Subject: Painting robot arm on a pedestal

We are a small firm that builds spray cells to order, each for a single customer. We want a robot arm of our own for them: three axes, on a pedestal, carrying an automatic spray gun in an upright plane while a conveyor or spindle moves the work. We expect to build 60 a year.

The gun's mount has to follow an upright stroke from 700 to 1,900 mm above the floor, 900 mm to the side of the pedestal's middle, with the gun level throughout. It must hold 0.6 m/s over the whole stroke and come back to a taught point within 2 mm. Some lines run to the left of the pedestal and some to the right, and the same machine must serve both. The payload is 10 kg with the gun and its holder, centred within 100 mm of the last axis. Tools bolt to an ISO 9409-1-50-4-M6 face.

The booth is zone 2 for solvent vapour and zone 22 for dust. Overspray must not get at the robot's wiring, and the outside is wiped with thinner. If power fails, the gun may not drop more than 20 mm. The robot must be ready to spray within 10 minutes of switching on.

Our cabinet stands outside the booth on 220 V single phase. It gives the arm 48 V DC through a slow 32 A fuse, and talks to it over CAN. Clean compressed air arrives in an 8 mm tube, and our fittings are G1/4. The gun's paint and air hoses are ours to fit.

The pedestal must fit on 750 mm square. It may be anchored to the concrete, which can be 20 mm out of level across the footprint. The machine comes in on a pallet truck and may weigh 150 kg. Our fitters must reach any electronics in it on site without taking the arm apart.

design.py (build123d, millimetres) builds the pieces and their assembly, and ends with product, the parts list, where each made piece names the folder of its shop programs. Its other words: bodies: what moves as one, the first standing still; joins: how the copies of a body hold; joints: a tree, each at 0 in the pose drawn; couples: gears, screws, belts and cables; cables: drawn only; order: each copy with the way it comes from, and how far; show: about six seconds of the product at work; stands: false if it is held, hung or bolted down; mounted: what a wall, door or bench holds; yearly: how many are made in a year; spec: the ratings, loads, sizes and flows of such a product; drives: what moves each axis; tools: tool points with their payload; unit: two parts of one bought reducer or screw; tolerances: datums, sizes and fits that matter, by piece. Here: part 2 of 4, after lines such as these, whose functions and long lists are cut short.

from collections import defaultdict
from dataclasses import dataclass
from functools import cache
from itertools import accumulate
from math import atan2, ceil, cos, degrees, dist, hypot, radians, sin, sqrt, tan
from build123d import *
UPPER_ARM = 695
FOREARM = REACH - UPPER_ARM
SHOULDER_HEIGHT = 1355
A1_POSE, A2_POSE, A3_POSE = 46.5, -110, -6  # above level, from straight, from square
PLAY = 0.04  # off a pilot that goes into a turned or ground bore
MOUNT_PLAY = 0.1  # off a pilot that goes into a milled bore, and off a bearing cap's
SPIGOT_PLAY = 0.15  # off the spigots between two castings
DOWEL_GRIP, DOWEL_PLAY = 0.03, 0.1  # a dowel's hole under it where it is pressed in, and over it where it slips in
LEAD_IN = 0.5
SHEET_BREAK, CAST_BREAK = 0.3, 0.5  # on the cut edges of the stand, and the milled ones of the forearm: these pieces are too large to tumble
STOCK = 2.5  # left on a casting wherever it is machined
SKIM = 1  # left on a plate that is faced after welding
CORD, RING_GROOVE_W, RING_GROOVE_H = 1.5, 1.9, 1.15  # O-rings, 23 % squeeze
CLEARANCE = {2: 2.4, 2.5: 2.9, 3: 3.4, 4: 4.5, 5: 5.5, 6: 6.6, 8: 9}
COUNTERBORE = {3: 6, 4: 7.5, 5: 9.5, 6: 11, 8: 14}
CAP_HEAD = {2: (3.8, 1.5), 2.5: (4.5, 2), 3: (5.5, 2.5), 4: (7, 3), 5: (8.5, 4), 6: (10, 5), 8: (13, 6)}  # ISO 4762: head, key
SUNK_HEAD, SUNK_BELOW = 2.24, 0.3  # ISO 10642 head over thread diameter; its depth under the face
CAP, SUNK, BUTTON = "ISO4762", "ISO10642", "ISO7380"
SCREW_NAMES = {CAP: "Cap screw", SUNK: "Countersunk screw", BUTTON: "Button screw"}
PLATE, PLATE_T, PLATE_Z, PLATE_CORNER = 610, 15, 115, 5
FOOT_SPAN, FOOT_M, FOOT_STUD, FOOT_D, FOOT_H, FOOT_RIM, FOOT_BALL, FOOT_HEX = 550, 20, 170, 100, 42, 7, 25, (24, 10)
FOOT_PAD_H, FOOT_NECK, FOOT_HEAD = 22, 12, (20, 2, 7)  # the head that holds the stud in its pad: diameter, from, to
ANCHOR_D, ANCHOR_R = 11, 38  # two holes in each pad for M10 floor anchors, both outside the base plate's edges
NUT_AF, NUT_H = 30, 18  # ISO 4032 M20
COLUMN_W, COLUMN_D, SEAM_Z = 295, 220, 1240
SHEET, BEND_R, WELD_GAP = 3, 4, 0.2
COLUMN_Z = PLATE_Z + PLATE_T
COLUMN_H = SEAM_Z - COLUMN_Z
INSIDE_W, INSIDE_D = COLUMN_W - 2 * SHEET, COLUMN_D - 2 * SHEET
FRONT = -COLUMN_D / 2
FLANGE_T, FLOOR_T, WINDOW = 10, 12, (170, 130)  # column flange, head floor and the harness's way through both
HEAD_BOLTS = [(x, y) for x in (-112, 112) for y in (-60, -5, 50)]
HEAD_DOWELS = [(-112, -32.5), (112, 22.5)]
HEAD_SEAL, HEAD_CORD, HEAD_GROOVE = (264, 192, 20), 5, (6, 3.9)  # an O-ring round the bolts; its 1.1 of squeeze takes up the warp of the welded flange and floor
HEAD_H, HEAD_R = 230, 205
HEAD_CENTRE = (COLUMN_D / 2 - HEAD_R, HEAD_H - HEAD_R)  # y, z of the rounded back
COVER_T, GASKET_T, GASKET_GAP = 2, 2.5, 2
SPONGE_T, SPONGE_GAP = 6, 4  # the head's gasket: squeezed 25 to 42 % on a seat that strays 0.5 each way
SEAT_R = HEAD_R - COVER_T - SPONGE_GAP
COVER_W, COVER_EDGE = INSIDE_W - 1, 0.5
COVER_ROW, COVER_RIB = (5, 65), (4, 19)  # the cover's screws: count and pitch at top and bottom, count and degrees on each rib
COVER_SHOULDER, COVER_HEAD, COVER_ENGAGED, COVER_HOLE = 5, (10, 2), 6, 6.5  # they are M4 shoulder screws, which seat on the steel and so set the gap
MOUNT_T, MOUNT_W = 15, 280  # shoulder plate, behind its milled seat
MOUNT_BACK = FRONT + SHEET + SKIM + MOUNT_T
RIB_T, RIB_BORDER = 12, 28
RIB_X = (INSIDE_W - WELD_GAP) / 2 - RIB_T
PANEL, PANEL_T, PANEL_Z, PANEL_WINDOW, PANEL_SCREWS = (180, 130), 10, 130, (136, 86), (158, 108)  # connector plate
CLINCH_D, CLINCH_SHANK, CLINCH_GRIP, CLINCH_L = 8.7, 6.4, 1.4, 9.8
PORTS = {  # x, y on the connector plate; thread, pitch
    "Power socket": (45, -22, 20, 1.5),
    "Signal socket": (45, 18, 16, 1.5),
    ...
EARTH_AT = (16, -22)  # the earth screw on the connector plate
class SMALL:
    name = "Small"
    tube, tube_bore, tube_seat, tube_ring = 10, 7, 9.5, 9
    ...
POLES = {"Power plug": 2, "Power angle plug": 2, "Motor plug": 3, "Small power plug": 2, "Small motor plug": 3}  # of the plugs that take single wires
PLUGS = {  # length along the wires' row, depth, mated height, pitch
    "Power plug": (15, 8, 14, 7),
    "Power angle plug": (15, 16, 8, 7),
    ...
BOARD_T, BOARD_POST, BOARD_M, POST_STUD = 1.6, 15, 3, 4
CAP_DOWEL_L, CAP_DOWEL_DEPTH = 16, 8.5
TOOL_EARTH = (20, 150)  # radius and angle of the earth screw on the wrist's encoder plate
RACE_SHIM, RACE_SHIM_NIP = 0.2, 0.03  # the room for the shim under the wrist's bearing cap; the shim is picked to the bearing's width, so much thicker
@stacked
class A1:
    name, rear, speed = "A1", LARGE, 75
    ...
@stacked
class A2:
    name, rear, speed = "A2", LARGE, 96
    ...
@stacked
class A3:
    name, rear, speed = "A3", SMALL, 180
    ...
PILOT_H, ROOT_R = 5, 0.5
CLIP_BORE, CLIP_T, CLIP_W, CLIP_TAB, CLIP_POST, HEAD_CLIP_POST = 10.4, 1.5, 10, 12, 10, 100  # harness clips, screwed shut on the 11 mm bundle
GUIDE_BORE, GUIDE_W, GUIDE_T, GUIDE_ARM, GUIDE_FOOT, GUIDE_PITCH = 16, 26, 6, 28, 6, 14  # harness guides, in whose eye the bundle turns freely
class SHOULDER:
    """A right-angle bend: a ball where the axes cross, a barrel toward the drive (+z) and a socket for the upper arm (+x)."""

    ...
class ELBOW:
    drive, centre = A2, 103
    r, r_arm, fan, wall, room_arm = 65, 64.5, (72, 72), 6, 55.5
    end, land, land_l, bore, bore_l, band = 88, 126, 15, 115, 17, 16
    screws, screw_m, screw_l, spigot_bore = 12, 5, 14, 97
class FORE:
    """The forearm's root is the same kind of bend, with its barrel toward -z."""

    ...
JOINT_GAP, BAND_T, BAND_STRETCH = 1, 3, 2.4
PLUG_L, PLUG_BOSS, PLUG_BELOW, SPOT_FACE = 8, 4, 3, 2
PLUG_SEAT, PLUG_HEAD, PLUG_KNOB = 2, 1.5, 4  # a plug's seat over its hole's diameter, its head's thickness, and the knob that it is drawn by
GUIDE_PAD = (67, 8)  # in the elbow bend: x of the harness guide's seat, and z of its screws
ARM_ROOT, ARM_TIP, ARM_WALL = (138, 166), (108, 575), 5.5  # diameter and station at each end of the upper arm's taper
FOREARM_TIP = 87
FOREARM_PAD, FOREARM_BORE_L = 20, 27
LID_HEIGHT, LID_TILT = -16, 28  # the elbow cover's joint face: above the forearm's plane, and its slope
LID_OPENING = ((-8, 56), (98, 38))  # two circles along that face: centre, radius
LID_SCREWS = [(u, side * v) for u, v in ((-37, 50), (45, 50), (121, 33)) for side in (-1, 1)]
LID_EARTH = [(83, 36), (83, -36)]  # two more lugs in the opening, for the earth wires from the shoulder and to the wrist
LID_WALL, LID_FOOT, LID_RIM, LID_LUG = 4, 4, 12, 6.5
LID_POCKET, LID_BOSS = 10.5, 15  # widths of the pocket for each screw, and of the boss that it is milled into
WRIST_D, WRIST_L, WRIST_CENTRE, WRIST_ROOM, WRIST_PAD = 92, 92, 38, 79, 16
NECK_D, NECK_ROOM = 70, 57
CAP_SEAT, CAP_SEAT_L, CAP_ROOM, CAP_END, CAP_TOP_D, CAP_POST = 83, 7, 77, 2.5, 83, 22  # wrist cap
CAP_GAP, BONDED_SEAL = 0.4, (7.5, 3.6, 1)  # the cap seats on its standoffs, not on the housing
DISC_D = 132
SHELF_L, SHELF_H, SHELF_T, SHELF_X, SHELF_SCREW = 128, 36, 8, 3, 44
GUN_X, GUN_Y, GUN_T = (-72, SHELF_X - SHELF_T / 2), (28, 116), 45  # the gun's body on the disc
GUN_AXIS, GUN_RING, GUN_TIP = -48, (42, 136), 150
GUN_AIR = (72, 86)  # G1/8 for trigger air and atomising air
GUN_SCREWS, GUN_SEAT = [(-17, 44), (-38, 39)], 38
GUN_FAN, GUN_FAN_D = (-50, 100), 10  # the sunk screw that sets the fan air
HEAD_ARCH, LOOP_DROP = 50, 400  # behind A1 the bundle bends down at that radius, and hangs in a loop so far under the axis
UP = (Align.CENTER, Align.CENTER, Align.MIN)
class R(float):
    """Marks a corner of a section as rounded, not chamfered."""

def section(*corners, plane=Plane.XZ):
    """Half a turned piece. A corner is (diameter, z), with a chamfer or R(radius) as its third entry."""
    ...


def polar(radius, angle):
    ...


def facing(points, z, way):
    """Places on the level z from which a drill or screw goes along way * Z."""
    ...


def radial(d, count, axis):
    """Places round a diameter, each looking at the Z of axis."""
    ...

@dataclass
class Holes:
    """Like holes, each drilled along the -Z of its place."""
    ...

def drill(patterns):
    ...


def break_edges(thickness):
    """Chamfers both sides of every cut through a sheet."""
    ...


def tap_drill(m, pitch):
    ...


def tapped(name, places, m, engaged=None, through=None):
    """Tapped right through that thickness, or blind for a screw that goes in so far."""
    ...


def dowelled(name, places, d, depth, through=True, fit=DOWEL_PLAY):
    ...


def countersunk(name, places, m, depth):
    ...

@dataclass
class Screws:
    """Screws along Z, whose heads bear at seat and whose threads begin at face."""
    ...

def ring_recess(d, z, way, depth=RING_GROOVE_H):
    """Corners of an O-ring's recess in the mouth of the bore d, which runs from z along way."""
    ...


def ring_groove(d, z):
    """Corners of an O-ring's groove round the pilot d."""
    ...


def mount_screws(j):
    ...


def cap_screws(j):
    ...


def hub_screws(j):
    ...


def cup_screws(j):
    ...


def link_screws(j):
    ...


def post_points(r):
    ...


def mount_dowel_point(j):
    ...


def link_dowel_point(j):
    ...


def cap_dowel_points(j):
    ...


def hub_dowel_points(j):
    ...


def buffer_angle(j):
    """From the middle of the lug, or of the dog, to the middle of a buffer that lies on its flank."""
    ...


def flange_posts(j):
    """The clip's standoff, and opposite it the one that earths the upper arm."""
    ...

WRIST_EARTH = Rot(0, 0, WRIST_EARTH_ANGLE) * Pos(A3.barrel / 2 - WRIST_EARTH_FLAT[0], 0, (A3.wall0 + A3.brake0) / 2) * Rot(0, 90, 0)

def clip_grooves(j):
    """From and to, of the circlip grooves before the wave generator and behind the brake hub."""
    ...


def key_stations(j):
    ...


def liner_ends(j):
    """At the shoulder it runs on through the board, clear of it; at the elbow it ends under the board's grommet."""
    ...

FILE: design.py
@cache
def make_plug(kind):
    """A keyed board socket with its plug in. The motors' plugs are keyed on the other side than the supply's."""
    length, depth, height, pitch = PLUGS[kind]
    with BuildPart() as plug:
        Box(depth, length, height, align=UP)
        chamfer(plug.edges().filter_by(Axis.Z).group_by(Axis.Y)[0 if "motor" in kind.lower() else -1], min(depth, height) / 5)  # the key
        if pitch > 5:  # single poles, dovetailed together once they have gone through the joints one by one
            with Locations((0, 0, height)):
                with GridLocations(0, pitch, 1, POLES[kind] - 1):
                    Box(depth, 0.4, 2, mode=Mode.SUBTRACT)
    return plug.part


# ================================================================ standard parts
@cache
def make_screw(kind, m, length):
    head, key = CAP_HEAD[m]
    tip = [(0, -length), (m, -length, 0.1 * m)]
    if kind == CAP:
        top, outline = m, [(m, 0), (head, 0), (head, m, 0.1 * m)]
    elif kind == BUTTON:
        top, outline = 0.55 * m, [(m, 0), (1.9 * m, 0), (1.9 * m, 0.1 * m), (1.6 * m, 0.35 * m), (0.8 * m, 0.55 * m)]
    else:
        top, outline = 0, [(m, -(SUNK_HEAD - 1) * m / 2), (SUNK_HEAD * m, 0)]
    with BuildPart() as screw:
        revolve(section(*tip, *outline, (0, top)), Axis.Z)
        with BuildSketch(Plane.XY.offset(top)):
            RegularPolygon(key / 2 if kind == CAP else 0.31 * m, 6, major_radius=False)
        extrude(amount=-0.45 * m, mode=Mode.SUBTRACT)
    return screw.part


@cache
def make_set_screw(m, length):
    with BuildPart() as screw:
        revolve(section((0, -length), (m, -length, 0.12 * m), (m, 0), (0, 0)), Axis.Z)
        with BuildSketch():
            RegularPolygon(0.225 * m, 6, major_radius=False)
        extrude(amount=-0.58 * m, mode=Mode.SUBTRACT)
    return screw.part


@cache
def make_dowel(d, length):
    with BuildPart() as dowel:
        Cylinder(d / 2, length, align=UP)
        chamfer(dowel.edges().filter_by(GeomType.CIRCLE), 0.1 * d)
    return dowel.part


@cache
def make_o_ring(bore):
    with BuildPart() as ring:
        Torus((bore + CORD) / 2, CORD / 2)
    return ring.part


def post_stud(m, length=0):
    return POST_STUD + 2 * (m > 3 or length == CAP_POST)


def post_thread(m, length):
    return min(length - 1, 2.5 * m)


@cache
def make_post(m, length):
    """A hexagon standoff, its stud below z = 0."""
    with BuildPart() as post:
        with BuildSketch():
            RegularPolygon(min(CAP_HEAD[m][0], m + 2.5) / 2, 6, major_radius=False)
        extrude(amount=length)
        Cylinder(m / 2, post_stud(m, length), align=(Align.CENTER, Align.CENTER, Align.MAX))
        with Locations((0, 0, length - post_thread(m, length))):
            Cylinder(m / 2, length, align=UP, mode=Mode.SUBTRACT)
    return post.part


@cache
def make_harness_clip():
    """A P-clip: the loop's axis runs along x, the screw stands CLIP_TAB to its side."""
    with BuildPart() as clip:
        with BuildSketch():
            SlotCenterToCenter(CLIP_TAB, CLIP_W, rotation=90)
            with Locations((0, CLIP_TAB / 2)):
                Circle(CLEARANCE[4] / 2, mode=Mode.SUBTRACT)
        extrude(amount=CLIP_T)
        with Locations(Pos(0, -CLIP_TAB / 2, CLIP_BORE / 2 + CLIP_T) * Rot(0, 90, 0)):
            Cylinder(CLIP_BORE / 2 + CLIP_T - 0.3, CLIP_W + 0.4)
            Cylinder(CLIP_BORE / 2, CLIP_W + 0.4, mode=Mode.SUBTRACT)
    return clip.part


def guide_screws():
    return Screws("guide screws", [(0, side * GUIDE_PITCH / 2) for side in (-1, 1)], 4, 12, GUIDE_T, 0)


def harness_guide_sketch():
    with BuildSketch() as flat:
        with Locations((-GUIDE_FOOT, 0)):
            Rectangle(GUIDE_FOOT + GUIDE_ARM, GUIDE_W, align=(Align.MIN, Align.CENTER))
        with Locations((GUIDE_ARM, 0)):
            Circle(GUIDE_W / 2)
        fillet(flat.vertices().group_by(Axis.X)[0], 2)
    return flat.sketch


def harness_guide_holes():
    mouths = facing([(GUIDE_ARM, 0)], GUIDE_T, -1) + facing([(GUIDE_ARM, 0)], 0, 1)
    return [guide_screws().clearance(), Holes("eye", mouths, GUIDE_BORE, GUIDE_T, sink=GUIDE_BORE + 3)]


@cache
def make_harness_guide():
    with BuildPart() as guide:
        extrude(harness_guide_sketch(), GUIDE_T)
        drill(harness_guide_holes())
    return guide.part


# ================================================================ links
ALONG_X = Rot(0, 90, 0)  # turns Z onto X


def bend(r, r_arm, fan, side=1):
    """A smooth right-angle bend round a ball of radius r. Its sections fan out from the inside corner, from the barrel (toward side * z) round to the arm (+x)."""
    px, pz = fan
    taper, rims = (r_arm - r) / px, []
    for k in range(17):
        c, s = polar(1, 90 * k / 16)
        reach = px * c + pz * s
        far = reach + sqrt(max(reach**2 - px**2 - pz**2 + r**2, 0))
        if pz - far * s > 0:
            far = (px + r) / c
        elif px - far * c > 0:
            far = (pz + r + taper * px) / (s + taper * c)
        near = (px - r) * c**2 + (pz - r_arm) * s**2
        middle, long = (far + near) / 2, (far - near) / 2
        wide = r + taper * max(px - middle * c, 0)
        plane = Plane((px - middle * c, 0, side * (pz - middle * s)), x_dir=(c, 0, side * s), z_dir=(s, 0, -side * c))
        arch = Edge.make_ellipse(max(long, wide), wide, plane, 0, 180)
        rims.append(Wire([arch, Edge.make_line(arch @ 1, arch @ 0)]))
    with BuildPart() as body:
        add(Solid.make_loft(rims))
        mirror(about=Plane.XZ)
    return body.part


def rod(*corners, along_x=False):
    """A solid of revolution through (diameter, station) corners."""
    with BuildPart() as body:
        revolve(section((0, corners[0][1]), *corners, (0, corners[-1][1]), plane=Plane.ZX if along_x else Plane.XZ), Axis.X if along_x else Axis.Z)
    return body.part


def socket_cut(b):
    """What is machined from the end of a link that takes a spigot: the band's land, and the bore with its O-ring's recess."""
    with BuildPart() as cut:
        revolve(section((0, b.end - b.bore_l), (b.bore, b.end - b.bore_l), *ring_recess(b.bore, b.end, -1), (b.land, b.end), (b.land, b.end - b.land_l),
                        (b.land + 12, b.end - b.land_l), (b.land + 12, b.end + 9), (0, b.end + 9), plane=Plane.ZX), Axis.X)
    return cut.part


def socket_screw_places(b, below=0):
    return radial(b.land - 2 * below, b.screws, Pos(b.end - b.land_l / 2, 0, 0) * ALONG_X)


def socket_holes(b):
    return [countersunk("spigot screws", socket_screw_places(b), b.screw_m, (b.land - b.bore) / 2 + 0.5)]


def spigot_holes(b, axis):
    return tapped("spigot screws", radial(b.bore, b.screws, axis), b.screw_m, through=(b.bore - b.spigot_bore) / 2 + 0.5)


@cache
def make_seam_band(b):
    with BuildPart() as band:
        Cylinder(b.land / 2 + BAND_T, b.band, align=UP)
        Hole((b.land - BAND_STRETCH) / 2)
    return band.part


# ---------------------------------------------------------------- shoulder and elbow bends
def bend_levels(b):
    """The barrel's end, the face that bears on the output flange, and the screws' seat."""
    j = b.drive
    return b.centre - j.base_t - JOINT_GAP, b.centre + j.rim0, b.centre + j.rim0 - j.link_t


def plug_places(b):
    """The top of each access hole's plug: on the arm just under the hole's rim, and on the ball level with the rim's lowest point, where its seat runs out."""
    half, places = (COUNTERBORE[b.drive.link[3]] + PLUG_SEAT) / 2, []
    for x, y in link_screws(b.drive).points:
        out = (hypot(x, y) if x < 0 else abs(y)) + half
        places.append(Pos(x, y, PLUG_BELOW * (x > 1) - ceil(sqrt(min(b.r, b.r_arm) ** 2 - out**2))))
    return places


ELBOW_GUIDE = Pos(GUIDE_PAD[0], 0, GUIDE_PAD[1]) * ALONG_X


def guide_pad(z0, z1):
    """On the rim of the elbow's inner flange, facing the socket."""
    with BuildPart() as pad:
        with BuildSketch(Plane(ELBOW_GUIDE).offset(z0)):
            RectangleRounded(2 * GUIDE_FOOT + 1, GUIDE_W + 2, 3)
        extrude(amount=z1 - z0)
    return pad.part


def bend_skin(b, stock=0):
    px, pz = b.fan
    land = b.land + 3
    with BuildPart() as skin:
        add(bend(b.r, b.r_arm, b.fan))
        add(rod((2 * b.r, pz), (2 * b.r, bend_levels(b)[0] + stock)))
        add(rod((2 * b.r_arm, px), (land, b.end - b.land_l), (land, b.end + stock), along_x=True))
    return skin.part


def bend_room(b, past=1):
    px, pz = b.fan
    j, r, socket = b.drive, b.r - b.wall, b.bore - 2 * STOCK
    mouth, face, seat = bend_levels(b)
    with BuildPart() as room:
        add(bend(r, b.room_arm, b.fan))
        add(rod((2 * b.room_arm, px), (socket, max(b.end - b.bore_l - 2, px + 2)), (socket, b.end + past), along_x=True))
        add(rod((2 * b.r + 2, seat - SPOT_FACE, R(4)), (2 * b.r + 2, pz + 1)), mode=Mode.SUBTRACT)  # the inner flange and the wall that carries it
        with Locations([place * Pos(0, 0, PLUG_L) for place in plug_places(b)]):
            Cylinder(COUNTERBORE[j.link[3]] / 2 + PLUG_BOSS, b.r, align=(Align.CENTER, Align.CENTER, Align.MAX), mode=Mode.SUBTRACT)
        if b is ELBOW:
            add(guide_pad(-b.wall, STOCK), mode=Mode.SUBTRACT)
        add(rod((j.pilot - 2 * STOCK, seat - SPOT_FACE - 1), (j.pilot - 2 * STOCK, face + STOCK), (2 * r, face + STOCK, R(3)), (2 * r, mouth + past)))
    return room.part


def bend_seat_cut(b):
    j = b.drive
    _, face, seat = bend_levels(b)
    return rod((j.pilot, seat - SPOT_FACE - 1), *ring_recess(j.pilot, face, -1), (j.rim_d + 3, face), (j.rim_d + 3, face + 2 * STOCK + 1))


def plug_seats(b):
    """The shoulders on which the plugs' heads lie, by their depth."""
    d, top, levels = COUNTERBORE[b.drive.link[3]], -max(b.r, b.r_arm) - 1, defaultdict(list)
    for x, y, z in (place.position for place in plug_places(b)):
        levels[z + PLUG_HEAD - top].append((x, y))
    return [Holes("plug seats", facing(points, top, 1), d - 1, depth + 1, bore=d + PLUG_SEAT, bore_depth=depth) for depth, points in sorted(levels.items())]


def bend_holes(b):
    j = b.drive
    _, face, seat = bend_levels(b)
    top = -max(b.r, b.r_arm) - 1
    screws = Screws("link screws", link_screws(j).points, j.link[3], j.link[4], seat, face)
    return [screws.clearance(top), dowelled("link dowel", facing(link_dowel_point(j), face, -1), j.link_dowel[0], j.link_t + SPOT_FACE)]


@cache
def make_bend(b):
    with BuildPart() as casting:
        add(bend_skin(b))
        add(bend_room(b), mode=Mode.SUBTRACT)
        add([bend_seat_cut(b), socket_cut(b)], mode=Mode.SUBTRACT)
        drill(bend_holes(b) + plug_seats(b) + socket_holes(b))
        if b is ELBOW:
            add(guide_pad(0, STOCK + 1), mode=Mode.SUBTRACT)
            drill(moved([guide_screws().threads()], ELBOW_GUIDE))
    return casting.part


@cache
def make_hole_plug(d):
    """A head that stops on its seat, and a knob for pliers."""
    head, ribs = d + PLUG_SEAT - 0.4, d + 0.9
    knob = [(0, -PLUG_KNOB), (5, -PLUG_KNOB, 0.5), (5, -2), (3.5, -1.5), (3.5, 0)]
    with BuildPart() as plug:
        revolve(section(*knob, (head, 0, 0.4), (head, PLUG_HEAD), (d, PLUG_HEAD), (ribs, PLUG_HEAD + 1), (ribs, PLUG_L, 1), (d - 4, PLUG_L), (d - 4, 3), (0, 3)), Axis.Z)
    return plug.part


# ---------------------------------------------------------------- upper arm, along z from the shoulder axis
def arm_station(b, x):
    """Where the station x of a bend's socket lies on the upper arm."""
    return x if b is SHOULDER else UPPER_ARM - x


def spigot_corners(b, station):
    """From the spigot's tip to the shoulder behind the band."""
    tip, shoulder = station(b.end - b.bore_l + 1), station(b.end - b.land_l + b.band)
    return [(b.bore - SPIGOT_PLAY, tip, LEAD_IN), (b.bore - SPIGOT_PLAY, station(b.end)), (b.land, station(b.end)), (b.land, shoulder)]


def upper_arm_flares():
    """The cast outside, between the two shoulders."""
    low, high = (arm_station(b, b.end - b.land_l + b.band) for b in (SHOULDER, ELBOW))
    return [(SHOULDER.land + 3, low), (SHOULDER.land + 3, low + 5, R(4)), (ARM_ROOT[0], ARM_ROOT[1] - 8, R(30)), (ARM_TIP[0], high - 12, R(14)), (ELBOW.land + 3, high - 4, R(2)), (ELBOW.land + 3, high)]


def upper_arm_room():
    """The cored inside, from tip to tip."""
    low, high = (arm_station(b, b.end - b.bore_l + 1) for b in (SHOULDER, ELBOW))
    return [(SHOULDER.spigot_bore, low), (SHOULDER.spigot_bore, SHOULDER.end + 2, R(12)), (ARM_ROOT[0] - 2 * ARM_WALL, ARM_ROOT[1] - 10, R(36)), (ELBOW.spigot_bore, ARM_TIP[1] + 15), (ELBOW.spigot_bore, high)]


def upper_arm_section():
    low, high = (spigot_corners(b, lambda x: arm_station(b, x)) for b in (SHOULDER, ELBOW))
    return section(*low, *upper_arm_flares(), *high[::-1], *upper_arm_room()[::-1])


def upper_arm_holes():
    return [spigot_holes(b, Pos(0, 0, arm_station(b, b.end - b.land_l / 2))) for b in (SHOULDER, ELBOW)]


@cache
def make_upper_arm():
    with BuildPart() as arm:
        revolve(upper_arm_section(), Axis.Z)
        drill(upper_arm_holes())
    return arm.part


# ---------------------------------------------------------------- forearm and elbow cover
LID = Plane((0, 0, LID_HEIGHT), x_dir=(cos(radians(LID_TILT)), 0, sin(radians(LID_TILT))), z_dir=(-sin(radians(LID_TILT)), 0, cos(radians(LID_TILT))))


def lid_screws():
    return Screws("elbow cover screws", LID_SCREWS, 4, 12, GASKET_GAP + LID_FOOT, 0, BUTTON)


def lid_outline(grow=0):
    """The egg of the forearm's opening: two circles and their tangents."""
    (u0, r0), (u1, r1) = LID_OPENING
    angle = degrees(atan2(sqrt((u1 - u0) ** 2 - (r0 - r1) ** 2), r0 - r1))
    (a, b), (c, d) = polar(r0 + grow, angle), polar(r1 + grow, angle)
    with BuildSketch() as egg:
        with BuildLine():
            ThreePointArc((u0 + a, b), (u0 - r0 - grow, 0), (u0 + a, -b))
            Line((u0 + a, -b), (u1 + c, -d))
            ThreePointArc((u1 + c, -d), (u1 + r1 + grow, 0), (u1 + c, d))
            Line((u1 + c, d), (u0 + a, b))
        make_face()
    return egg.sketch


def lid_opening(lugs=LID_SCREWS):
    with BuildSketch() as opening:
        add(lid_outline())
        with Locations(lugs):
            Circle(LID_LUG, mode=Mode.SUBTRACT)
        fillet([v for v in opening.vertices() if min(hypot(v.X - x, v.Y - y) for x, y in lugs) < LID_LUG + 0.01], 4)
    return opening.sketch


def forearm_skin(stock=0):
    b, tip = FORE, FORE.end - FORE.land_l
    with BuildPart() as skin:
        add(bend(b.r, b.r_arm, b.fan, -1))
        add(rod((2 * b.r, -b.centre - stock), (2 * b.r, -b.fan[1])))
        add(rod((2 * b.r_arm, b.fan[0]), (FOREARM_TIP, tip - 14, R(40)), (b.land + 3, tip - 3, R(8)), (b.land + 3, b.end + stock), along_x=True))
    return skin.part


def forearm_room(past=1):
    b, socket, collar = FORE, FORE.bore - 2 * STOCK, A2.collar - 2 * STOCK
    with BuildPart() as room:
        add(bend(b.r - b.wall, b.room_arm, b.fan, -1))
        add(rod((2 * b.room_arm, b.fan[0]), (FOREARM_TIP - 2 * b.wall + 1, b.end - 45), (socket, b.end - b.bore_l - 4), (socket, b.end + past), along_x=True))
        add(rod((2 * b.r + 2, -b.centre), (2 * b.r + 2, FOREARM_PAD - b.centre, R(4))), mode=Mode.SUBTRACT)  # the ring that carries the drive
        add(rod((collar, -b.centre - past), (collar, FOREARM_PAD - b.centre + 1)))
        split(bisect_by=LID.offset(-LID_RIM), keep=Keep.BOTTOM)
        extrude(LID.offset(-LID_RIM) * lid_opening(LID_SCREWS + LID_EARTH), LID_RIM + past)
    return room.part


def mount_cut(j, depth):
    """The bore for a drive's collar, with its O-ring's recess, from the mounting face z = 0."""
    return rod((j.collar + 2 * RING_GROOVE_W, -1), *ring_recess(j.collar, 0, 1)[1::-1], (j.collar, depth))


def mount_holes(j):
    d, length, _ = j.mount_dowel
    return [mount_screws(j).threads(), dowelled("mounting dowel", facing(mount_dowel_point(j), 0, 1), d, length / 2 + 0.5 * bool(j.base_cone), False, -DOWEL_GRIP)]


def moved(patterns, place):
    for holes in patterns:
        holes.places = [place * p for p in holes.places]
    return patterns


def forearm_holes():
    earth = [tapped(name, facing([at], 0, -1), m, 2 * m - TERMINAL_T) for name, at, m in zip(("earth screw", "earth screw for the wrist"), LID_EARTH, (4, 3))]
    return moved(mount_holes(A2), Pos(0, 0, -FORE.centre)) + moved([lid_screws().threads(), *earth], LID.location)


@cache
def make_forearm():
    with BuildPart() as casting:
        add(forearm_skin())
        split(bisect_by=LID, keep=Keep.BOTTOM)
        add(forearm_room(), mode=Mode.SUBTRACT)
        add([Pos(0, 0, -FORE.centre) * mount_cut(A2, FOREARM_BORE_L), socket_cut(FORE)], mode=Mode.SUBTRACT)
        seats = casting.faces().filter_by(LID).sort_by(Axis(LID.origin, LID.z_dir))[-1], casting.faces().sort_by(Axis.Z)[0]
        chamfer([edge for seat in seats for edge in seat.outer_wire().edges()], CAST_BREAK)
        drill(forearm_holes() + socket_holes(FORE))
    return casting.part


def lid_pockets(width):
    """A slot from each of the cover's screws out through its side."""
    with BuildSketch() as pockets:
        for u, v in LID_SCREWS:
            SlotCenterPoint((u, 1.4 * v), (u, v), width)
    return pockets.sketch


def elbow_cover_room(past=1):
    b, foot = FORE, lid_screws().seat
    with BuildPart() as room:
        add(bend(b.r - LID_WALL, b.r_arm - LID_WALL, b.fan, -1))
        add(rod((2 * (b.r_arm - LID_WALL), b.fan[0]), (2 * (b.r_arm - LID_WALL) - 8, b.fan[0] + 80), along_x=True))
        split(bisect_by=LID.offset(foot), keep=Keep.TOP)
        extrude(LID * lid_pockets(LID_BOSS), b.r, mode=Mode.SUBTRACT)
        extrude(LID.offset(-past) * lid_opening(), foot + past)
    return room.part


def elbow_cover_holes():
    return moved([Holes("cover screws", facing(LID_SCREWS, GASKET_GAP, 1), CLEARANCE[4], LID_FOOT)], LID.location)


@cache
def make_elbow_cover():
    """Metal, so that it holds no charge: its six screws bear on bare seats, and bond it to the forearm."""
    with BuildPart() as cover:
        add(forearm_skin())
        split(bisect_by=LID.offset(GASKET_GAP), keep=Keep.TOP)
        add(elbow_cover_room(), mode=Mode.SUBTRACT)
        extrude(LID.offset(lid_screws().seat) * lid_pockets(LID_POCKET), FORE.r, mode=Mode.SUBTRACT)
        drill(elbow_cover_holes())
    return cover.part


def elbow_gasket_sketch():
    with BuildSketch() as flat:
        add(lid_outline(8))
        add(lid_opening(), mode=Mode.SUBTRACT)
        with Locations(LID_SCREWS):
            Circle(CLEARANCE[4] / 2, mode=Mode.SUBTRACT)
    return flat.sketch


@cache
def make_elbow_gasket():
    with BuildPart() as gasket:
        extrude(elbow_gasket_sketch(), GASKET_T)
    return gasket.part


# ---------------------------------------------------------------- wrist, in its drive's frame, the neck along +x
NECK = Pos(0, 0, WRIST_CENTRE)


def neck_station(x):
    return FOREARM - x


def wrist_skin(stock=0):
    b = FORE
    shoulder, face, tip = (neck_station(x) for x in (b.end - b.land_l + b.band, b.end, b.end - b.bore_l + 1))
    with BuildPart() as skin:
        add(rod((WRIST_D, -stock), (WRIST_D, WRIST_L + stock)))
        add(NECK * rod((NECK_D, 0), (NECK_D, shoulder - 14, R(12)), (b.land + 3, shoulder - 4, R(2)), (b.land + 3, face + 1), (b.bore + 2 * STOCK, face + 4), (b.bore + 2 * STOCK, tip + stock), along_x=True))
        fillet(skin.edges().filter_by(GeomType.BSPLINE), 2.5)
    return skin.part


def wrist_room(past=1):
    collar, tip = A3.collar - 2 * STOCK, neck_station(FORE.end - FORE.bore_l + 1)
    with BuildPart() as room:
        add(rod((collar, -past), (collar, WRIST_PAD - 4), (WRIST_ROOM, WRIST_PAD + 4, R(6)), (WRIST_ROOM, WRIST_L + past)))
        add(NECK * rod((NECK_ROOM, 0), (NECK_ROOM, tip - 30), (FORE.spigot_bore, tip - 18), (FORE.spigot_bore, tip + past), along_x=True))
    return room.part


def wrist_spigot_section():
    """What is machined from the neck."""
    tip, root, land, shoulder = spigot_corners(FORE, neck_station)
    out = FORE.land + 12
    return section((tip[0] - 2 * LEAD_IN, tip[1]), (tip[0], tip[1] - LEAD_IN), root, land, shoulder, (out, shoulder[1]), (out, tip[1] + 1), (tip[0] - 2 * LEAD_IN, tip[1] + 1), plane=Plane.ZX)


def wrist_spigot_holes():
    return [spigot_holes(FORE, NECK * Pos(neck_station(FORE.end - FORE.land_l / 2), 0, 0) * ALONG_X)]


@cache
def make_wrist_housing():
    with BuildPart() as casting:
        add(wrist_skin())
        add(wrist_room(), mode=Mode.SUBTRACT)
        add([mount_cut(A3, WRIST_PAD + 4), rod((CAP_SEAT, WRIST_L - CAP_SEAT_L - 1), (CAP_SEAT, WRIST_L - LEAD_IN), (CAP_SEAT + 2 * LEAD_IN, WRIST_L))], mode=Mode.SUBTRACT)
        revolve(NECK * wrist_spigot_section(), Axis((0, 0, WRIST_CENTRE), (1, 0, 0)), mode=Mode.SUBTRACT)
        drill(mount_holes(A3) + wrist_spigot_holes())
    return casting.part


def wrist_cap_screws():
    inside = A3.board1 + CAP_POST
    return Screws("wrist cap screws", post_points(SMALL), BOARD_M, 8, inside + CAP_END + BONDED_SEAL[2], inside, BUTTON)


def wrist_cap_section():
    d, start, inside = CAP_SEAT - MOUNT_PLAY, WRIST_L - CAP_SEAT_L, wrist_cap_screws().face
    return section((0, inside), (CAP_ROOM, inside), (CAP_ROOM, start, LEAD_IN), (d, start, LEAD_IN), *ring_groove(d, start + CAP_SEAT_L / 2), (d, WRIST_L + CAP_GAP),
                   (WRIST_D, WRIST_L + CAP_GAP, 0.3), (WRIST_D, WRIST_L + 6, R(20)), (CAP_TOP_D, inside + CAP_END, R(4)), (0, inside + CAP_END))


def wrist_cap_holes():
    screws = wrist_cap_screws()
    return [screws.clearance(screws.face + CAP_END)]


@cache
def make_wrist_cap():
    with BuildPart() as cap:
        revolve(wrist_cap_section(), Axis.Z)
        drill(wrist_cap_holes())
    return cap.part


# ---------------------------------------------------------------- tool, in the wrist drive's frame
DISC_FACE = A3.rim0 - A3.link_t


def shelf_screws():
    return Screws("shelf screws", [(SHELF_X, side * SHELF_SCREW) for side in (-1, 1)], 4, 18, A3.rim0 - SUNK_BELOW, DISC_FACE, SUNK)


def gun_screws():
    return Screws("gun screws", GUN_SCREWS, 6, 45, DISC_FACE - GUN_SEAT + 2, DISC_FACE)


def tool_disc_section():
    pilot, end = A3.pilot - PLAY, A3.rim0 + PILOT_H  # ISO 9409-1-50-4-M6
    return section((0, DISC_FACE), (DISC_D, DISC_FACE, R(3)), (DISC_D, A3.rim0, 1), (pilot, A3.rim0), (pilot, end, LEAD_IN), (0, end))


def tool_disc_holes():
    d, length, _ = A3.link_dowel
    return [countersunk("flange screws", facing(link_screws(A3).points, DISC_FACE, 1), 6, A3.link_t), gun_screws().threads(A3.link_t),
            countersunk("shelf screws", facing(shelf_screws().points, A3.rim0, -1), 4, A3.link_t), dowelled("tool dowel", facing(link_dowel_point(A3), A3.rim0, -1), d, length / 2, False, -DOWEL_GRIP)]


@cache
def make_tool_disc():
    with BuildPart() as disc:
        revolve(tool_disc_section(), Axis.Z)
        drill(tool_disc_holes())
    return disc.part


def gun_shelf_sketch():
    with BuildSketch() as flat:
        with BuildLine():
            Polyline((-SHELF_L / 2, 4), (-SHELF_L / 2, 0), (SHELF_L / 2, 0), (SHELF_L / 2, 4))
            ThreePointArc((SHELF_L / 2, 4), (0, SHELF_H), (-SHELF_L / 2, 4))
        make_face()
    return flat.sketch


def gun_shelf_holes():
    screws = shelf_screws()
    return [tapped("shelf screws", [Pos(y, 0, SHELF_T / 2) * Rot(90, 0, 0) for _, y in screws.points], screws.m, screws.length - abs(screws.face - screws.seat))]


@cache
def make_gun_shelf():
    with BuildPart() as shelf:
        extrude(gun_shelf_sketch(), SHELF_T)
        drill(gun_shelf_holes())
    return shelf.part


@cache
def make_spray_gun():
    (x0, x1), (y0, y1), middle = GUN_X, GUN_Y, DISC_FACE - GUN_T / 2
    ring_d, ring_end = GUN_RING
    nozzle = Plane((GUN_AXIS, 0, middle), x_dir=(1, 0, 0), z_dir=(0, 1, 0))
    with BuildPart() as gun:
        with Locations(((x0 + x1) / 2, (y0 + y1) / 2, middle)):
            Box(x1 - x0, y1 - y0, GUN_T)
        chamfer(gun.edges().filter_by(Axis.Z).group_by(Axis.Y)[0], 8)
        fillet(gun.edges().group_by(Axis.Z)[0], 3)
        add(nozzle * rod((ring_d - 8, y1), (ring_d - 8, y1 + 3), (ring_d, y1 + 3, 1.5), (ring_d, ring_end, 2), (ring_d - 10, ring_end), (ring_d - 12, ring_end + 9, R(3)), (6, ring_end + 11)))  # retaining ring, air cap
        with Locations([nozzle.location * Pos(side * 11, 0, ring_end + 4) for side in (-1, 1)]):
            Cone(5, 3, GUN_TIP - ring_end - 4, align=UP)  # fan air horns
        add(nozzle * rod((18, y0 - 10, 1.5), (18, y0 - 3), (10, y0 - 3), (10, y0)))  # needle stroke knob
        with BuildSketch(Plane((x1, y1 - 12, middle), z_dir=(1, 0, 0))):
            RegularPolygon(10, 6)
        extrude(amount=8)  # paint inlet, capped
        with BuildSketch(Plane.XY.offset(DISC_FACE - GUN_T)):
            with Locations(GUN_FAN):
                Circle(GUN_FAN_D / 2)
                Circle(GUN_FAN_D / 2 - 1, mode=Mode.SUBTRACT)
                Rectangle(GUN_FAN_D - 1, 1.2)
        extrude(amount=2, mode=Mode.SUBTRACT)
        drill([Holes("air ports", [Pos(x1, y, middle) * ALONG_X for y in GUN_AIR], 8.8, 8, False)])
        drill([gun_screws().clearance(DISC_FACE - GUN_T)])
    return gun.part


# ================================================================ stand
def foot_points():
    return [(x * FOOT_SPAN / 2, y * FOOT_SPAN / 2) for x in (-1, 1) for y in (-1, 1)]


def base_plate_sketch():
    with BuildSketch() as flat:
        RectangleRounded(PLATE, PLATE, PLATE_CORNER)
    return flat.sketch


def base_plate_holes():
    return [tapped("feet", facing(foot_points(), PLATE_T, -1), FOOT_M, through=PLATE_T)]


@cache
def make_base_plate():
    with BuildPart() as plate:
        extrude(base_plate_sketch(), PLATE_T)
        chamfer(plate.edges().filter_by(Plane.XY), SHEET_BREAK)
        drill(base_plate_holes())
    return plate.part

def channel_sketch():
    """Front and sides of column and head, folded from one sheet."""
    with BuildSketch() as channel:
        with Locations((0, COLUMN_D / 2)):
            RectangleRounded(COLUMN_W, 2 * COLUMN_D, BEND_R + SHEET)
            RectangleRounded(INSIDE_W, 2 * COLUMN_D - 2 * SHEET, BEND_R, mode=Mode.SUBTRACT)
        Rectangle(COLUMN_W + 2, COLUMN_D, mode=Mode.INTERSECT)
    return channel.sketch


@cache
def make_column_shell():
    with BuildPart() as shell:
        extrude(channel_sketch(), COLUMN_H)
        break_edges(SHEET)
    return shell.part


def panel_screw_points():
    w, h = PANEL_SCREWS
    return [(x * w / 2, y * h / 2) for x in (-1, 0, 1) for y in (-1, 1)]


def column_back_sketch():
    with BuildSketch() as flat:
        Rectangle(INSIDE_W - WELD_GAP, COLUMN_H, align=(Align.CENTER, Align.MIN))
        with Locations((0, PANEL_Z)):
            RectangleRounded(*PANEL_WINDOW, 8, mode=Mode.SUBTRACT)
    return flat.sketch


def column_back_holes():
    return [Holes("clinch nuts", facing([(x, PANEL_Z + y) for x, y in panel_screw_points()], SHEET, -1), CLINCH_SHANK, SHEET)]


@cache
def make_column_back():
    with BuildPart() as back:
        extrude(column_back_sketch(), SHEET)
        break_edges(SHEET)
        drill(column_back_holes())
    return back.part


def bulkhead_sketch(rear):
    """A plate across the channel, from its front wall back to y = rear."""
    with BuildSketch() as flat:
        with Locations((0, rear)):
            Rectangle(INSIDE_W - WELD_GAP, rear - FRONT - SHEET, align=(Align.CENTER, Align.MAX))
        fillet(flat.vertices().group_by(Axis.Y)[0], BEND_R + 1)
        with Locations((0, 5)):
            RectangleRounded(*WINDOW, 20, mode=Mode.SUBTRACT)
    return flat.sketch


def head_screws():
    return Screws("head screws", HEAD_BOLTS, 8, 22, FLOOR_T, 0)


def column_flange_sketch():
    return bulkhead_sketch(INSIDE_D / 2)


def head_seal_sketch(grow=0):
    w, h, radius = HEAD_SEAL
    with BuildSketch() as flat:
        RectangleRounded(w + 2 * grow, h + 2 * grow, radius + grow)
    return flat.sketch


@cache
def make_head_seal():
    path = head_seal_sketch().wire()
    with BuildPart() as ring:
        with BuildSketch(Plane(path @ 0, z_dir=path % 0)):
            Circle(HEAD_CORD / 2)
        sweep(path=path)
    return ring.part


def column_flange_holes():
    return [tapped("head screws", facing(HEAD_BOLTS, FLANGE_T, -1), 8, through=FLANGE_T), dowelled("head dowels", facing(HEAD_DOWELS, FLANGE_T, -1), 8, FLANGE_T, fit=-DOWEL_GRIP)]


@cache
def make_column_flange():
    with BuildPart() as flange:
        extrude(column_flange_sketch(), FLANGE_T)
        with BuildSketch(Plane.XY.offset(FLANGE_T)):
            add(head_seal_sketch(HEAD_GROOVE[0] / 2))
            add(head_seal_sketch(-HEAD_GROOVE[0] / 2), mode=Mode.SUBTRACT)
        extrude(amount=-HEAD_GROOVE[1], mode=Mode.SUBTRACT)
        drill(column_flange_holes())
    return flange.part


def head_side(radius, front, bottom):
    """The head seen from the side, in y and z: flat on top, then a quarter round down to the back."""
    y, z = HEAD_CENTRE
    with BuildSketch() as side:
        with Locations((y + radius, z + radius)):
            Rectangle(y + radius - FRONT + 10, z + radius + 10, align=Align.MAX)
        fillet(side.vertices().sort_by_distance((y + radius, z + radius, 0))[0], radius)
        with Locations((front, bottom)):
            Rectangle(2 * COLUMN_D, 2 * HEAD_H, align=Align.MIN, mode=Mode.INTERSECT)
    return side.sketch


@cache
def make_head_shell():
    with BuildPart() as shell:
        extrude(channel_sketch(), HEAD_H)
        extrude(Plane.YZ * head_side(HEAD_R, FRONT - 1, 0), COLUMN_W, both=True, mode=Mode.INTERSECT)
        with Locations(Pos(0, FRONT, SHOULDER_HEIGHT - SEAM_Z) * Rot(90, 0, 0)):
            Cylinder(A1.base_d / 2 + 1, 3 * SHEET, mode=Mode.SUBTRACT)
        break_edges(SHEET)
    return shell.part


def cover_screw_angles():
    count, pitch = COVER_RIB
    return [pitch * (k + 1) for k in range(count)]


def cover_screw_places(radius):
    """On the head's back at that radius: a row on top, one down each rib, and one at the bottom."""
    (y, z), (count, pitch) = HEAD_CENTRE, COVER_ROW
    row, rib = [pitch * (k - (count - 1) / 2) for k in range(count)], RIB_X + RIB_T / 2
    top = [Pos(x, (FRONT + SHEET + MOUNT_BACK) / 2, z + radius) for x in row]
    ribs = [Pos(x, y, z) * Rot(-angle, 0, 0) * Pos(0, 0, radius) for x in (-rib, rib) for angle in cover_screw_angles()]
    bottom = [Pos(x, y + radius, FLOOR_T / 2) * Rot(-90, 0, 0) for x in row]
    return top, ribs, bottom


@cache
def make_cover_screw():
    (head, high), shoulder = COVER_HEAD, COVER_T + SPONGE_GAP
    with BuildPart() as screw:
        add(rod((4, -shoulder - COVER_ENGAGED, 0.4), (4, -shoulder), (COVER_SHOULDER, -shoulder), (COVER_SHOULDER, 0), (head, 0), (head, high, 0.8)))
        with BuildSketch(Plane.XY.offset(high)):
            RegularPolygon(1.25, 6, major_radius=False)
        extrude(amount=-high, mode=Mode.SUBTRACT)
    return screw.part


def head_floor_sketch():
    return bulkhead_sketch(HEAD_CENTRE[0] + SEAT_R)


def head_floor_holes():
    return [head_screws().clearance(), dowelled("head dowels", facing(HEAD_DOWELS, FLOOR_T, -1), 8, FLOOR_T), tapped("cover screws", cover_screw_places(SEAT_R)[2], 4, COVER_ENGAGED),
            *moved([guide_screws().threads()], A1_IN_HEAD * HEAD_GUIDE)]


@cache
def make_head_floor():
    with BuildPart() as floor:
        extrude(head_floor_sketch(), FLOOR_T)
        drill(head_floor_holes())
    return floor.part


# The shoulder plate lies in the A1 drive's frame: x down, z into the head.
A1_IN_HEAD = Plane((0, MOUNT_BACK - MOUNT_T, SHOULDER_HEIGHT - SEAM_Z), x_dir=(0, 0, -1), z_dir=(0, 1, 0)).location
HEAD_CLIPS = [(88, 32), (88, -50)]  # for the run down to the connector plate, and for the end of the shoulder's loop
HEAD_EARTH = [(85, 88), (85, -88)]  # an earth screw for each of the two
HEAD_GUIDE = Plane((SHOULDER_HEIGHT - SEAM_Z - FLOOR_T, 0, liner_ends(A1)[1] + HEAD_ARCH + GUIDE_ARM), x_dir=(0, 0, -1), z_dir=(-1, 0, 0)).location
MOUNT_SEAT_D = A1.base_d + 1  # milled after welding, through the shell's opening
FIXTURE_HOLES = [(x, y) for x in (-75, 75) for y in (-110, 110)]  # for four pillars that reach in through the head's open back
FIXTURE_M, FIXTURE_PLUG_L = 8, 12  # the plate is a wall of the purged room, so set screws with thread sealant close these holes afterwards


def shoulder_plate_sketch():
    axis = SHOULDER_HEIGHT - SEAM_Z
    with BuildSketch() as flat:
        with Locations((axis - FLOOR_T, 0)):
            Rectangle(HEAD_CENTRE[1] + SEAT_R - FLOOR_T, MOUNT_W, align=(Align.MAX, Align.CENTER))
        Circle(A1.collar / 2 - 1, mode=Mode.SUBTRACT)
    return flat.sketch


def shoulder_plate_holes():
    """Those that are drilled before welding."""
    cover = moved([tapped("cover screws", cover_screw_places(SEAT_R)[0], 4, COVER_ENGAGED)], A1_IN_HEAD.inverse())
    return [tapped("harness clips", facing(HEAD_CLIPS, MOUNT_T, -1), 4, post_stud(4)), tapped("earth screws", facing(HEAD_EARTH, MOUNT_T, -1), 5, 5), *cover,
            tapped("fixture", facing(FIXTURE_HOLES, MOUNT_T, -1), FIXTURE_M, through=SKIM + MOUNT_T)]


@cache
def make_shoulder_plate():
    with BuildPart() as plate:
        extrude(Plane.XY.offset(-SKIM) * shoulder_plate_sketch(), SKIM + MOUNT_T)
        Cylinder(MOUNT_SEAT_D / 2, SKIM, align=(Align.CENTER, Align.CENTER, Align.MAX), mode=Mode.SUBTRACT)
        add(mount_cut(A1, MOUNT_T + 1), mode=Mode.SUBTRACT)
        drill(mount_holes(A1) + shoulder_plate_holes())
    return plate.part


def head_rib_sketch():
    with BuildSketch() as window:
        add(head_side(SEAT_R - RIB_BORDER, MOUNT_BACK + RIB_BORDER, FLOOR_T + RIB_BORDER))
        fillet(window.vertices(), 12)
    with BuildSketch() as flat:
        add(head_side(SEAT_R, MOUNT_BACK, FLOOR_T))
        add(window.sketch, mode=Mode.SUBTRACT)
    return flat.sketch


def head_rib_holes():
    return [tapped("cover screws", [Pos(*HEAD_CENTRE, RIB_T / 2) * Rot(0, 0, 90 - angle) * Pos(SEAT_R, 0, 0) * ALONG_X for angle in cover_screw_angles()], 4, COVER_ENGAGED)]


@cache
def make_head_rib():
    with BuildPart() as rib:
        extrude(head_rib_sketch(), RIB_T)
        drill(head_rib_holes())
    return rib.part


def head_wrap(radius, thickness):
    """A sheet that lies over the head's back, its underside at that radius."""
    with BuildSketch(Plane.YZ) as side:
        add(head_side(radius + thickness, FRONT, COVER_EDGE))
        add(head_side(radius, FRONT, 0), mode=Mode.SUBTRACT)
    with BuildPart() as sheet:
        extrude(side.sketch, COLUMN_W, both=True)
        with BuildSketch():
            with Locations((0, FRONT + SHEET + COVER_EDGE)):
                RectangleRounded(COVER_W, 2 * COLUMN_D, BEND_R, align=(Align.CENTER, Align.MIN))
        extrude(amount=HEAD_H + 1, mode=Mode.INTERSECT)
    return sheet.part


def head_cover_holes(d):
    return [Holes("cover screws", sum(cover_screw_places(HEAD_R), []), d, COVER_T + SPONGE_T)]


@cache
def make_head_cover():
    with BuildPart() as cover:
        add(head_wrap(HEAD_R - COVER_T, COVER_T))
        break_edges(COVER_T)
        drill(head_cover_holes(COVER_HOLE))
    return cover.part


GASKET_R = SEAT_R - (SPONGE_T - SPONGE_GAP) / 2


@cache
def make_head_gasket():
    with BuildPart() as gasket:
        add(head_wrap(GASKET_R, SPONGE_T))
        with Locations((0, HEAD_CENTRE[0], FLOOR_T)):
            Box(2 * RIB_X, COLUMN_D, HEAD_H, align=(Align.CENTER, Align.MIN, Align.MIN), mode=Mode.SUBTRACT)
        drill(head_cover_holes(COVER_SHOULDER))
    return gasket.part


def panel_sketch(window=False):
    with BuildSketch() as flat:
        RectangleRounded(*PANEL, 8)
        if window:
            RectangleRounded(*PANEL_WINDOW, 8, mode=Mode.SUBTRACT)
            with Locations(panel_screw_points()):
                Circle(CLEARANCE[4] / 2, mode=Mode.SUBTRACT)
    return flat.sketch


def connector_plate_holes():
    ports = [Holes(name.lower(), facing([(x, y)], PANEL_T, -1), tap_drill(d, pitch), PANEL_T, tap=d, pitch=pitch) for name, (x, y, d, pitch) in PORTS.items()]
    return [Holes("plate screws", facing(panel_screw_points(), PANEL_T, -1), CLEARANCE[4], PANEL_T), *ports, tapped("earth screw", facing([EARTH_AT], 0, 1), 5, 5)]


@cache
def make_connector_plate():
    with BuildPart() as plate:
        extrude(panel_sketch(), PANEL_T)
        drill(connector_plate_holes())
    return plate.part


@cache
def make_connector_gasket():
    with BuildPart() as gasket:
        extrude(panel_sketch(window=True), GASKET_T)
    return gasket.part


PORT_BODIES = {  # across flats, body's diameter and height, bore of its mouth, bore of its air passage
    "Power socket": (25, 23, 24, 19, 0),
    "Signal socket": (19, 12, 14, 8.2, 0),
    "Switch socket": (19, 12, 14, 8.2, 0),
    "Purge inlet": (17, 14, 16, 8, 4),
    "Pressure switch": (24, 26, 42, 5, 0),  # its mouth is the plus port
    "Exhaust valve": (22, 24, 55, 14, 8),
}
PORT_STUB = 8


@cache
def make_port(name):
    """A unit that screws into the connector plate, its shoulder on z = 0."""
    flats, d, high, mouth, passage = PORT_BODIES[name]
    with BuildPart() as port:
        add(rod((PORTS[name][2], -PORT_STUB, LEAD_IN), (PORTS[name][2], 0)))
        add(rod((d, 0), (d, high, 1)))
        with BuildSketch():
            RegularPolygon(flats / 2, 6, major_radius=False)
        extrude(amount=5)
        if mouth:
            with Locations((0, 0, high - 8)):
                Cylinder(mouth / 2, 8, align=UP, mode=Mode.SUBTRACT)
        if passage:
            Hole(passage / 2)
    return port.part


TERMINAL_T = 1
TERMINALS = {  # screw, wire's section; ring's diameter, length from its middle, barrel's diameter
    "Ring terminal": (5, 4, 9.5, 18, 5.4),
    "Ring terminal M4": (4, 4, 8, 18, 5.4),
    "Wrist ring terminal": (3, 1.5, 5.5, 12, 3.4),
    "Ring terminal M3": (3, 0.5, 5.5, 11, 2.6),
}


@cache
def make_ring_terminal(kind):
    m, _, d, length, barrel = TERMINALS[kind]
    with BuildPart() as terminal:
        with BuildSketch():
            Circle(d / 2)
            Rectangle(barrel - 0.9, 0.7 * length, align=(Align.CENTER, Align.MIN))
            Circle(m / 2 + 0.15, mode=Mode.SUBTRACT)
        extrude(amount=TERMINAL_T)
        with Locations(Pos(0, length, barrel / 2 + 0.3) * Rot(90, 0, 0)):
            Cylinder(barrel / 2, 0.55 * length, align=UP)
    return terminal.part


@cache
def make_clinch_nut():
    knurl = CLINCH_SHANK + 0.1
    with BuildPart() as nut:
        revolve(section((4, -CLINCH_GRIP), (knurl, -CLINCH_GRIP), (knurl, 0), (CLINCH_D, 0), (CLINCH_D, 2), (CLINCH_SHANK, 2), (CLINCH_SHANK, CLINCH_L, LEAD_IN),
                        (0, CLINCH_L), (0, CLINCH_L - 2), (4, CLINCH_L - 2)), Axis.Z)
    return nut.part


@cache
def make_lock_nut():
    with BuildPart() as nut:
        with BuildSketch():
            RegularPolygon(NUT_AF / 2, 6, major_radius=False)
            Circle(FOOT_M / 2, mode=Mode.SUBTRACT)
        extrude(amount=NUT_H)
    return nut.part


@cache
def make_foot_stud():
    """The ball takes the weight; the head under the pad's steel ledge takes the uplift."""
    (flats, high), (head, head0, head1) = FOOT_HEX, FOOT_HEAD
    with BuildPart() as stud:
        add(rod((head, head0, 1), (head, head1), (FOOT_NECK, head1), (FOOT_NECK, FOOT_H), (FOOT_M, FOOT_H), (FOOT_M, FOOT_H + FOOT_STUD, 1.5)))
        with BuildSketch(Plane.XY.offset(FOOT_H)):
            RegularPolygon(flats / 2, 6, major_radius=False)
        extrude(amount=-high)
        with Locations((0, 0, FOOT_PAD_H)):
            Sphere(FOOT_BALL / 2)
    return stud.part


@cache
def make_foot_pad():
    top, (head, _, ledge) = FOOT_PAD_H, FOOT_HEAD
    with BuildPart() as pad:
        add(rod((FOOT_D, 0), (FOOT_D, FOOT_RIM, R(3)), (1.7 * FOOT_BALL, top - 4), (1.4 * FOOT_BALL, top)))
        with Locations((0, 0, top)):
            Sphere(FOOT_BALL / 2 + 0.02, mode=Mode.SUBTRACT)
        add(rod((head + 4, 0), (head + 4, ledge), (FOOT_NECK + 2, ledge), (FOOT_NECK + 2, top)), mode=Mode.SUBTRACT)
        drill([Holes("anchors", facing([(ANCHOR_R, 0), (0, ANCHOR_R)], top, -1), ANCHOR_D, top, bore=21, bore_depth=top - FOOT_RIM)])
    return pad.part


# ================================================================ layout: frames
# In every frame of the arm, z runs along the axes toward the column's back.
BACK_AT = Plane((0, INSIDE_D / 2, COLUMN_Z), x_dir=(-1, 0, 0), z_dir=(0, 1, 0)).location
PANEL_AT = BACK_AT * Pos(0, PANEL_Z, SHEET + GASKET_GAP)
HEAD_AT = Pos(0, 0, SEAM_Z)
A1_AT = HEAD_AT * A1_IN_HEAD
A1_OUT = A1_AT * Rot(0, 0, 90 + A1_POSE)
SHOULDER_AT = A1_OUT * Pos(0, 0, -SHOULDER.centre)
ELBOW_AT = SHOULDER_AT * Pos(UPPER_ARM, 0, 0) * Rot(0, 0, 180)
A2_OUT = ELBOW_AT * Pos(0, 0, ELBOW.centre)
A2_AT = A2_OUT * Rot(0, 0, 180 + A2_POSE)
FORE_AT = A2_AT * Pos(0, 0, FORE.centre)
A3_AT = FORE_AT * Pos(FOREARM, 0, -WRIST_CENTRE) * Rot(0, 0, 180)
A3_OUT = A3_AT * Rot(0, 0, 180 + A3_POSE)
WORLD = Location()
X, Y, Z = Vector(1, 0, 0), Vector(0, 1, 0), Vector(0, 0, 1)

MOUNTS = {  # drive: its frame and its output's; the body that carries it and the body that it turns
    A1: (A1_AT, A1_OUT, "stand", "upper arm"),
    A2: (A2_AT, A2_OUT, "forearm", "upper arm"),
    A3: (A3_AT, A3_OUT, "forearm", "tool"),
}

places, members, joins, standard = defaultdict(list), defaultdict(list), [], {}


def point(frame, *xyz):
    return [round(v, 3) for v in (frame * Pos(*xyz)).position]


def turned(frame, way):
    return [round(v, 6) + 0 for v in (frame * Pos(way.normalized())).position - frame.position]


def put(name, body, *ats):
    """Places copies of a piece on a body, and gives their names."""
    copies = [f"{name}-{len(places[name]) + n + 1}" for n in range(len(ats))]
    places[name] += ats
    members[body] += copies
    return copies


def join(how, copies, *others):
    joins.extend([copy, other, how] for copy in copies for other in sum(others, []))
    return copies


def step(copies, frame, way, travel):
    """A step of the assembly: the copies come from that side."""
    return {"put": copies, "from": turned(frame, way), "travel": travel}


def group(name, steps, frame, way, travel):
    return [{"group": name, "steps": steps}, step(["@" + name], frame, way, travel)]


def stretched(copies):
    return {"put": copies, "in_place": "opened"}


def driven(name, body, ats, travel):
    """The steps that drive screws in, one for each direction."""
    ways = defaultdict(list)
    for at, copy in zip(ats, put(name, body, *ats)):
        ways[tuple(turned(at, Z))].append(copy)
    return [{"put": copies, "from": list(way), "travel": travel} for way, copies in ways.items()]


def fasten(kind, m, length, body, ats, travel=40):
    name = f"{SCREW_NAMES[kind]} M{m}x{length}"
    standard[name] = f"{kind} M{m}x{length}"
    return driven(name, body, ats, length + travel)


def screwed(screws, body, frame, travel=40):
    return fasten(screws.kind, screws.m, screws.length, body, [frame * at for at in screws.places], travel)


def set_screws(m, length, body, *ats):
    standard[f"Set screw M{m}x{length}"] = f"ISO4026 M{m}x{length}"
    return put(f"Set screw M{m}x{length}", body, *ats)


def dowels(d, length, body, *ats):
    standard[f"Dowel {d}x{length}"] = f"ISO2338 {d}x{length}"
    return put(f"Dowel {d}x{length}", body, *ats)


def o_ring(bore, body, frame, z):
    standard[f"O-ring {bore:g}"] = f"ORING {bore:g}x{CORD}"
    return put(f"O-ring {bore:g}", body, frame * Pos(0, 0, z))


def groove_ring(d):
    """The O-ring for the groove round a pilot."""
    return round(d - 2 * RING_GROOVE_H - 0.3)


def posts(m, length, body, ats):
    return put(f"Standoff M{m}x{length}", body, *ats)


def clip_steps(body, at, length):
    """A harness clip on its standoff, which stands on at; the loop lies toward -y."""
    top = at * Pos(0, 0, length)
    return [step(posts(4, length, body, [at]), at, Z, 20), step(put("Harness clip", body, top * Pos(0, -CLIP_TAB / 2, 0)), at, Z, 30), *fasten(CAP, 4, 8, body, [top * Pos(0, 0, CLIP_T)])]


def guide_steps(body, at):
    return [step(put("Harness guide", body, at), at, Z, 30), *screwed(guide_screws(), body, at)]


@dataclass
class Terminal:
    """A ring terminal in its place, its barrel along y."""

    kind: str
    body: str
    at: Location


def earth_steps(length, *terminals):
    """Ring terminals under one screw, on bare metal."""
    steps, top = [step(put(t.kind, t.body, t.at), t.at, Z, 10) for t in terminals], terminals[-1]
    return [*steps, *fasten(CAP, TERMINALS[top.kind][0], length, top.body, [top.at * Pos(0, 0, TERMINAL_T)])]


PANEL_TERMINAL = Terminal("Ring terminal", "stand", PANEL_AT * Pos(*EARTH_AT, 0) * Rot(0, 180, 0))
HEAD_TERMINALS = [Terminal("Ring terminal", "stand", A1_AT * Pos(x, y, MOUNT_T) * Rot(0, 0, 90)) for x, y in HEAD_EARTH]
ARM_TERMINALS = [Terminal("Ring terminal M4", "upper arm", A1_OUT * flange_posts(A1)[1] * Pos(0, 0, CLIP_POST + n * TERMINAL_T) * Rot(0, 0, angle)) for n, angle in enumerate((60, 120))]
FOREARM_TERMINALS = [Terminal(kind, "forearm", FORE_AT * LID.location * Pos(*at) * Rot(0, 0, angle)) for kind, at, angle in zip(("Ring terminal M4", "Wrist ring terminal"), LID_EARTH, (170, -30))]
WRIST_TERMINAL = Terminal("Wrist ring terminal", "forearm", A3_AT * WRIST_EARTH * Rot(0, 0, -90))
TOOL_TERMINAL = Terminal("Ring terminal M3", "forearm", A3_AT * Pos(*polar(*TOOL_EARTH), A3.plate1) * Rot(0, 0, TOOL_EARTH[1] - 90))


# ================================================================ layout: drives
def ball_bearing(j, z):
    at, _, fixed, _ = MOUNTS[j]
    name = f"{j.rear.name} rotor bearing"
    return put(f"{name} inner ring", f"{j.name} rotor", at * Pos(0, 0, z)), put(f"{name} outer ring", fixed, at * Pos(0, 0, z))


def keyed(j, which):
    """The key and the circlip of the wave generator (0) or the brake hub (1)."""
    at, r, rotor = MOUNTS[j][0], j.rear, f"{j.name} rotor"
    key = put(f"{r.name} key", rotor, at * Pos(r.seat / 2 - r.key_depth, 0, key_stations(j)[which]))
    clip = put(f"{r.name} circlip", rotor, at * Pos(0, 0, clip_grooves(j)[which][0] + 0.05))
    return step(key, at, X, 15), join("snap", clip, [f"{j.name} rotor shaft-1"])


def gear_steps(j):
    at, out, fixed, turning = MOUNTS[j]
    n, (_, hub_d, hub_l, _) = j.name, j.hub_dowels
    housing, cap = put(f"{n} gear housing", fixed, at), put(f"{n} bearing cap", fixed, at)
    hub, flange = put(f"{n} output hub", turning, out), put(f"{n} output flange", turning, out)
    race = put(f"{n} output bearing outer ring", fixed, at * Pos(0, 0, j.race0)) + put(f"{n} output bearing inner ring", turning, at * Pos(0, 0, j.race0))
    seal = join("press", put(f"{n} output seal", fixed, at * Pos(0, 0, j.cap0 + 0.3)), cap)
    hub_pins = join("press", dowels(hub_d, hub_l, turning, *[out * Pos(x, y, j.hub0 - hub_l / 2) for x, y in hub_dowel_points(j)]), hub)
    if j.stop_angle:
        d, length, _ = j.link_dowel
        cap_pins = dowels(j.cap_dowel[0], CAP_DOWEL_L, fixed, *[at * Pos(x, y, j.nose + CAP_DOWEL_DEPTH - CAP_DOWEL_L) for x, y in cap_dowel_points(j)])
        buffers = put(f"{n} buffer", fixed, *[at * Rot(0, 0, side * buffer_angle(j)) * Pos(j.buffer_r, 0, j.rim1 + j.rim_gap / 2) for side in (-1, 1)])
        before_cap, after_cap = [step(join("press", cap_pins, housing), at, -Z, 20)], [step(join("glue", buffers, cap), at, -Z, 30)]
        pressed = join("press", dowels(d, length, turning, out * Pos(*link_dowel_point(j)[0], j.rim0 - length / 2)), flange)
    else:
        shim = put(f"{n} bearing shim", fixed, at * Pos(0, 0, j.race0 - RACE_SHIM))
        before_cap, after_cap, pressed = [step(shim, at, -Z, 20)], [], join("press", put("Tube plug", turning, out * Pos(0, 0, j.hub0 - j.web)), flange)
    return [
        {"put": housing},
        step(race, at, -Z, 40),
        *before_cap,
        *group(f"{n} hub", [{"put": hub}, step(hub_pins, at, -Z, 20)], at, Z, 100),
        step(o_ring(j.race[1], fixed, at, j.cap1 + RING_GROOVE_H / 2), at, -Z, 20),
        step(cap, at, -Z, 20),
        step(seal, at, -Z, 40),
        *screwed(cap_screws(j), fixed, at),
        *after_cap,
        *group(f"{n} flange", [{"put": flange}, step(pressed, at, -Z, 30)], at, -Z, 50),  # pressed on an anvil, so that the bearing takes none of the force
        *screwed(hub_screws(j), turning, out, 50),
        step(join("glue", put(f"{n} cable tube", turning, out), hub), at, Z, 100),
        step(put(f"{n} friction shim", turning, out), at, Z, 170),
        step(put(f"{n} flexspline", turning, out), at, Z, 170),
        step(put(f"{n} cup washer", turning, out), at, Z, 170),
        *screwed(cup_screws(j), turning, out, 150),
        step(put(f"{n} circular spline", fixed, at), at, Z, 140),
    ]
